**Hand-over after customer visit: clamp shaft collar for packing lines**

The customer builds packing machines and needs a clamp shaft collar to hold sprocket and pulley hubs in place along their drive shafts. Their fitters often have to add or move a collar in the middle of a finished shaft, with bearings and hubs on both sides that must stay where they are. Today that means pulling the shaft.

**Fits to**
- Plain ground steel shaft, 30 mm h6, no keyway. The collar must not mark it.
- Hub with a flat end face, 50 mm outside diameter. The collar face that meets it may run out by 0.1 mm at most.

**Targets**
- Holds 2 kN of thrust from the hub, with a margin of 2.5 on a dry shaft and 1.5 on an oily one.
- Runs at up to 5,000 rpm without separate balancing: centre of mass within 0.1 mm of the shaft axis.
- Takes up no more than 17 mm along the shaft. Nothing may reach outside a 65 mm circle as it turns.
- Weighs 200 g at most, complete.
- Fitted with ordinary hand tools, with no more than 150 N of hand force.

**Environment**
Damp hall, wiped down with water and neutral cleaner, no salt or chlorine. No paint or plating that could flake into the product. The machine already has guards round its shafts.

**Volume and cost**
About 3,000 collars a year, ordered in batches. Factory cost, complete, should stay under 15 euros. The customer won't pay for special tooling.

**Design reasoning**

### What the grip has to be

The thrust reaches the shaft only by friction in the bore. With the margins, the collar must not slip below 5 kN dry or 3 kN oily. I assume friction of 0.20 and 0.12.

Two halves press on the shaft from opposite sides, with pressure fading toward the gaps as a cosine. The slip force is then 2 × 4/π × friction × clamping force. Both cases need about 9.8 kN of clamping force: 5 / (2.55 × 0.20) and 3 / (2.55 × 0.12). That settles the screws.

### Getting onto a shaft that stays put

A one-piece split ring is cheapest, but it has to pass over the shaft end, which the fitters cannot reach. A hinged ring opens sideways, but it needs a pin and two different halves, and the hinge side does not weigh the same as the screw side.

I choose two loose halves joined by two screws. The price is that nothing ties the halves together, or keeps the screws in, while the collar is open.

### Balance from one shape

If both screws point the same way, both head pockets sit in one half, which pulls the centre of mass off the axis and calls for two different parts. I point the screws opposite ways. Each half then has a head pocket at one end and a tapped hole at the other, and the second half is the same piece turned 180° about the shaft. Every cut and every screw has a twin half a turn away, so the balance is in the drawing. One part number also helps the cost.

### Screw size

Two M6 socket head screws, tightened to 9.6 N m, pull 9.6 / (0.16 + 0.58 × 5.35 × f + 4.15 × f) kN each. For a friction f of 0.14 to 0.20 in thread and head, that is 8.2 to 6.0 kN. The worst pair gives 11.9 kN, above the 9.8 kN needed.

M5 at the same stress gives only about 4.2 kN a screw in the worst case. Even tightened to its full proof stress it gives only 4.8 kN, short of the 4.9 kN needed. M8 at the same stress needs about 23 N m, or 260 N on a 90 mm key, for grip that nobody asked for. M6 needs 9.6 / 0.08 = 120 N on its shorter 80 mm key.

At 8.2 kN the M6 carries 8,200 / 20.1 = 408 MPa in tension and about 190 MPa in torsion, together √(408² + 3 × 190²) ≈ 525 MPa. Class A2-70, with a proof stress of 450 MPa, would yield. A2-80, with 600 MPa, holds.

### Where the screws run

The screw axes lie 21.5 mm from the shaft axis, at half the width. Each head seats 7 mm from the middle of the gap, which leaves 6.2 mm of metal under it. The 10.5 mm pocket clears the 10 mm head by 0.25 mm a side, and at its floor 2.7 mm of wall remains to the bore.

An 18 mm screw reaches 18 − 7 − 0.8 = 10.2 mm into the opposite half. Its tip lies 11 mm from the middle of the gap, and the tapped hole starts to break out through the rim at 11.35 mm, so the thread in use is closed all round. With the axis 1 mm farther out, the rim would open the thread at 8.9 mm. A 20 mm screw would poke out of the rim. The drawback is that 18 mm is stocked less widely than 16 or 20.

Nine full turns of thread shear over about π × 6 × 9 × 0.88 = 149 mm². At a shear yield of 179 MPa that takes about 27 kN, against 8.2 kN.

### Rim and width

The ring is 54 mm across and 15 mm wide. The pocket leaves 2.25 mm on each side, and less where it meets the rim chamfers. The heads stand out past the rim and sweep a circle of about 59 mm. A rim large enough to cover them would bring the collar to about 220 g, over the limit, so I let them show. The rim edges have 1 mm chamfers with 1 mm blends.

### Metal that survives the hall and the screw heads

The smallest head has a bearing circle of 9.38 mm, and the hole under it is chamfered to 7.2 mm, which leaves about 28 mm². At 8.2 kN that is roughly 290 MPa.

- Aluminium 6061-T6 yields at about 275 MPa, so the seats would sink.
- Carbon steel needs a coat or an oil film against rust. The customer refuses the first, and the second costs grip.
- Stainless 304 resists corrosion better, but it cuts slowly.

I choose stainless 303, cold-drawn to a yield of at least 310 MPa. It cuts freely, which the cost target needs, and the cleaner is neutral. It is passivated, with no coat.

### A bore that grips without biting

The bore is finished 0.012 to 0.050 mm over 30 mm, before the ring is sawn. Each half therefore touches the shaft along its middle first, and the sawn corners do not pinch. The saw cut of 1.6 mm stays open on the shaft. If the gaps closed, more torque would add no grip.

The highest mean pressure is 2 × 8,200 / (30 × 13.4) = 41 MPa, low for a steel shaft. Chamfers of 0.8 mm keep the bore's end edges off it.

### One face is the square one

The lathe cuts the bore and one end face in the same chucking, so that face is square to the bore. Two fine grooves, 38 and 42 mm across and 0.15 mm deep, tell the fitter to put it against the hub. The flat reaches 51 mm across, past the 50 mm hub.

### Making 3,000 a year

Casting or sintering needs tooling that this volume cannot repay. The ring comes from 55 mm bar on a CNC lathe, with 1.5 mm of stock left on the back.

A machining centre then cuts each screw line from one side: pocket, clearance hole, seat chamfer, thread. The end mill makes a flat, so no drill has to start on the round rim. The tapped hole runs right through, so chips can leave. The point of the clearance drill leaves a shallow cone at the mouth of the thread, so the saw does not touch the thread.

A slitting saw cuts both walls but leaves thin webs in the back stock, which hold the ring together. Facing the back on a spigot removes stock and webs in one go. The halves are tumbled, passivated and kept as a pair.

The screws are bought, with a dry wax film, because bare stainless threads seize.

### Putting it together

1. Push one screw into the pocket of each half.
2. Bring the halves together and start both screws. The collar ships like this.
3. At the machine, part the halves, join them round the shaft with the grooves toward the hub, and tighten to a slight drag.
4. Push the collar against the hub. Tighten the screws in turn to 9.6 N m, keeping the gaps equal.

### Check against the brief

- **Thrust:** to be tested. Estimated slip is 2.55 × 0.20 × 11.9 = 6.1 kN dry, a margin of 3.0, and 3.6 kN oily, a margin of 1.8. The friction values are assumed.
- **Shaft marking:** to be tested; 41 MPa mean pressure.
- **Face run-out, 0.1 mm:** to be tested on clamped samples.
- **Balance, 0.1 mm:** on the axis as drawn; to be tested on samples. At 5,000 rpm each half pulls outward with about 0.0875 × 0.0137 × 524² = 330 N, small beside the clamping force.
- **Length on the shaft:** met, 15 mm of the 17 mm allowed.
- **Turning circle:** met, about 59 mm over the heads, inside the 65 mm circle.
- **Mass:** met, about 175 g against 200 g.
- **Hand force:** met, 120 N at the end of an 80 mm key where 150 N is the most, and less on a torque wrench with a longer handle.
- **Corrosion:** to be tested with the customer's cleaner. Salt or chlorine would rule out 303.
- **No flaking coat:** met on the halves. The screws carry a thin wax film, which is neither paint nor plating. That it doesn't flake isn't shown: it needs a wipe-down test, and the customer must be asked whether wax is allowed near the product.
- **Cost:** not costed. Free-cutting bar, one half shape, standard tools and bought screws serve it, but machining and screws must be priced per batch against the 15 euros before release.

Weak spots still open: the grip depends on a torque wrench and on the wax. Degreased screws can seize, and anti-seize paste would overload them at 9.6 N m. The collar therefore needs a fitting sheet with the torque and a ban on degreasing and paste, and tests must set how often a waxed screw can be tightened again. Halves from different rings must not be mixed, so each pair needs a matching mark, which isn't in the model yet. The proud heads rely on the machine's guard.

design.py (build123d, millimetres) builds the pieces and their assembly, and ends with product, the parts list, where each made piece names the folder of its shop programs. Its other words: bodies: what moves as one, the first standing still; joints: a tree, each at 0 in the pose drawn; after: joints that move first; holds_by: the pair that keeps a setting, or hand, or load; stops: copies that meet at the end of a range; order: each copy with the way it comes from, and how far; show: about six seconds of the product at work; comes_out: pulls right out; yearly: how many are made in a year; spec: the ratings, loads, sizes and flows of such a product.

FILE: design.py
from build123d import *


# Ring: cold-drawn bar, for the seats under the screw heads
BAR_YIELD = 310  # MPa at least
BORE = 30  # takes a plain shaft, 30 h6 to ISO 286
BORE_LIMITS = (0.012, 0.05)  # drawn at nominal size, bored this much over it before sawing
OUTSIDE = 54
WIDTH = 15
RIM_CHAMFER = 1
RIM_BLEND = 1  # radius on both edges of the rim chamfers
BORE_CHAMFER = 0.8
GROOVE_CIRCLES = (38, 42)  # they mark the face that is square to the bore
GROOVE_WIDTH = 0.55  # the narrowest that the lathe cuts in a face
GROOVE_DEPTH = 0.15
GAP = 1.6  # saw cut, which stays open on the shaft

# Screws: ISO 4762 M6 x 18, stainless A2-80, bought with a clear dry wax film against galling
THREAD = 6
PITCH = 1
SCREW_LENGTH = 18
HEAD = 10
HEAD_HEIGHT = 6
HEAD_FILLET = 0.4  # the largest that ISO 4762 allows under the head
SCREW_CHAMFER = 0.5
SOCKET = 5  # takes a hexagon key to ISO 2936
SOCKET_MOUTH = 6
SOCKET_DEPTH = 3.3
KNURLS = 40
KNURL_DEPTH = 0.2

# Screw holes
SCREW_SPACING = 43
SCREW_X = SCREW_SPACING / 2
SCREW_Z = WIDTH / 2
CLEARANCE_HOLE = 6.6  # ISO 273 medium
COUNTERBORE = 10.5
SEAT = 7  # from the middle of the saw cut to the floor under the head
SEAT_CHAMFER = 7.2  # across; it clears the fillet of a screw that lies off centre
LEAD_IN = 6.4  # mouth of the thread: the cone in which the clearance hole of the other half ends
DRILL_POINT = 140

# Closing
OPEN = 21  # the front half lies this far from its place on the shaft
ENGAGED = SCREW_LENGTH - SEAT - GAP / 2  # length of screw in the other half when clamped
TIGHTEN = 360 * ENGAGED / PITCH  # degrees from the first thread to the clamped ring
UNDO = 360 * (ENGAGED + GAP) / PITCH  # degrees back from the seat until the tip is level with its own sawn face

# Ratings
TORQUE = 9.6  # N m on each waxed screw, with no paste or oil: at a friction of 0.14 to 0.20 it pulls with 8.2 to 6 kN
THRUST = 2000  # N on the working face, assumed; it slips from about 6 kN on a dry shaft, 3.6 kN on an oiled one


def make_collar_half():
    """The shaft's axis is Z, the back face lies on z = 0 and the half on +Y."""
    sawn_face = Plane.XZ.offset(-GAP / 2)
    with BuildPart() as half:
        with BuildSketch(Plane.XZ) as section:
            with Locations((BORE / 2, 0)):
                Rectangle((OUTSIDE - BORE) / 2, WIDTH, align=Align.MIN)
            chamfer(section.vertices().group_by(Axis.X)[0], BORE_CHAMFER)
            chamfer(section.vertices().group_by(Axis.X)[-1], RIM_CHAMFER)
            fillet(section.vertices().sort_by(Axis.X)[-4:], RIM_BLEND)
            # Grooves in the working face; the back face is plain
            with Locations([(d / 2, WIDTH) for d in GROOVE_CIRCLES]):
                Rectangle(GROOVE_WIDTH, GROOVE_DEPTH, align=(Align.CENTER, Align.MAX), mode=Mode.SUBTRACT)
        revolve(axis=Axis.Z)
        split(bisect_by=sawn_face, keep=Keep.BOTTOM)
        # One end seats its own screw on a flat floor
        with Locations(Plane((SCREW_X, OUTSIDE / 2, SCREW_Z), z_dir=(0, 1, 0))):
            CounterBoreHole(CLEARANCE_HOLE / 2, COUNTERBORE / 2, OUTSIDE / 2 - SEAT)
        with Locations(Plane((SCREW_X, SEAT, SCREW_Z), z_dir=(0, 1, 0))):
            CounterSinkHole(CLEARANCE_HOLE / 2, SEAT_CHAMFER / 2, counter_sink_angle=90)
        # The other end is tapped M6 x 1 6H for the opposite screw; the thread runs out through the rim
        with Locations(sawn_face), Locations((-SCREW_X, SCREW_Z)):
            CounterSinkHole(THREAD / 2, LEAD_IN / 2, counter_sink_angle=DRILL_POINT)
    return half.part


def make_screw():
    """The head bears on z = 0 and the shank points to -Z."""
    with BuildPart() as screw:
        with BuildSketch():
            Circle(HEAD / 2)
        extrude(amount=HEAD_HEIGHT)
        with BuildSketch():
            Circle(THREAD / 2)
        extrude(amount=-SCREW_LENGTH)
        rims = screw.edges().filter_by(GeomType.CIRCLE).sort_by(Axis.Z)
        chamfer([rims[0], rims[-1]], SCREW_CHAMFER)
        fillet(screw.edges().filter_by_position(Axis.Z, 0, 0).sort_by(SortBy.LENGTH)[0], HEAD_FILLET)
        with BuildSketch(Plane.XY.offset(HEAD_HEIGHT)):
            RegularPolygon(SOCKET / 2, 6, major_radius=False)
        extrude(amount=-SOCKET_DEPTH, mode=Mode.SUBTRACT)
        with Locations((0, 0, HEAD_HEIGHT)):
            CounterSinkHole(SOCKET / 4, SOCKET_MOUTH / 2, SOCKET_DEPTH, counter_sink_angle=120)
        # Straight knurl
        with BuildSketch():
            with PolarLocations(HEAD / 2, KNURLS):
                RegularPolygon(KNURL_DEPTH, 4)
        extrude(amount=HEAD_HEIGHT, mode=Mode.SUBTRACT)
    return screw.part


if __name__ == "__main__":
    half, screw = make_collar_half(), make_screw()
    front = Location((0, -OPEN, 0), (0, 0, 180))
    seat = Location((SCREW_X, SEAT, SCREW_Z), (-90, 0, 0))
    assembly = Compound(children=[
        Location() * half,  # Collar half-1
        front * half,  # Collar half-2
        seat * screw,  # Screw-1
        front * seat * screw,  # Screw-2
    ])

product = {
    "name": "Two-piece clamp shaft collar",
    "yearly": 3000,
    "pieces": {
        "Collar half": {"folder": "collar_half", "material": "stainless steel 303", "finish": "stainless steel"},
        "Screw": {"bought": f"ISO4762 M{THREAD}x{SCREW_LENGTH} A2-80 waxed", "material": "stainless steel 304",
                  "finish": "stainless steel"},
    },
    "bodies": {"back half": ["Collar half-1"], "front half": ["Collar half-2"],
               "back screw": ["Screw-1"], "front screw": ["Screw-2"]},
    "joints": [
        # With both screws undone, a hand lays the halves on the shaft; no guide joins them: a slide
        {"name": "close", "type": "slide", "on": "back half", "moves": "front half",
         "at": [0, -OPEN, SCREW_Z], "axis": [0, 1, 0], "range": [0, OPEN + GAP], "comes_out": True,
         "after": {"back screw": -UNDO, "front screw": -UNDO}, "holds_by": ["Screw-1", "Collar half-2"]},
        # Each screw then runs in the opposite half's thread until its head seats in its own half and clamps the ring;
        # it keeps this lead while the collar lies open, where it could also just slide
        {"name": "back screw", "type": "screw", "pitch": PITCH, "on": "back half", "moves": "back screw",
         "at": [SCREW_X, SEAT, SCREW_Z], "axis": [0, -1, 0], "range": [-UNDO, 0], "comes_out": True},
        {"name": "front screw", "type": "screw", "pitch": PITCH, "on": "front half", "moves": "front screw",
         "at": [-SCREW_X, -OPEN - SEAT, SCREW_Z], "axis": [0, 1, 0], "range": [-UNDO, 0], "comes_out": True},
    ],
    # The user's shaft ends the closing at OPEN; it is left out, so the sawn faces are the stop
    "stops": [{"joint": "close", "at": OPEN + GAP, "between": ["Collar half-1", "Collar half-2"]},
              {"joint": "back screw", "at": 0, "between": ["Screw-1", "Collar half-1"]},
              {"joint": "front screw", "at": 0, "between": ["Screw-2", "Collar half-2"]}],
    "order": [
        {"put": ["Collar half-1"]},
        {"put": ["Screw-1"], "from": [0, 1, 0], "travel": OUTSIDE},
        {"group": "front", "steps": [{"put": ["Collar half-2"]},
                                     {"put": ["Screw-2"], "from": [0, -1, 0], "travel": OUTSIDE}]},
        {"put": ["@front"], "from": [0, -1, 0], "travel": OPEN},
    ],
    "show": [
        {"move": {"close": OPEN, "back screw": -TIGHTEN, "front screw": -TIGHTEN}, "seconds": 2},
        {"move": {"back screw": 0, "front screw": 0}, "seconds": 4, "steady": True},
    ],
    "spec": {
        "size": [OUTSIDE, OUTSIDE + OPEN, WIDTH], "grams": 175,
        "mates": [["Collar half-1", f"plain bore {BORE}"], ["Collar half-2", f"plain bore {BORE}"]],
        "loads": [{"on": "Collar half-1", "newtons": THRUST / 2, "way": [0, 0, -1]},
                  {"on": "Collar half-2", "newtons": THRUST / 2, "way": [0, 0, -1]},
                  {"joint": "back screw", "newton_metres": TORQUE},
                  {"joint": "front screw", "newton_metres": TORQUE}],
    },
}
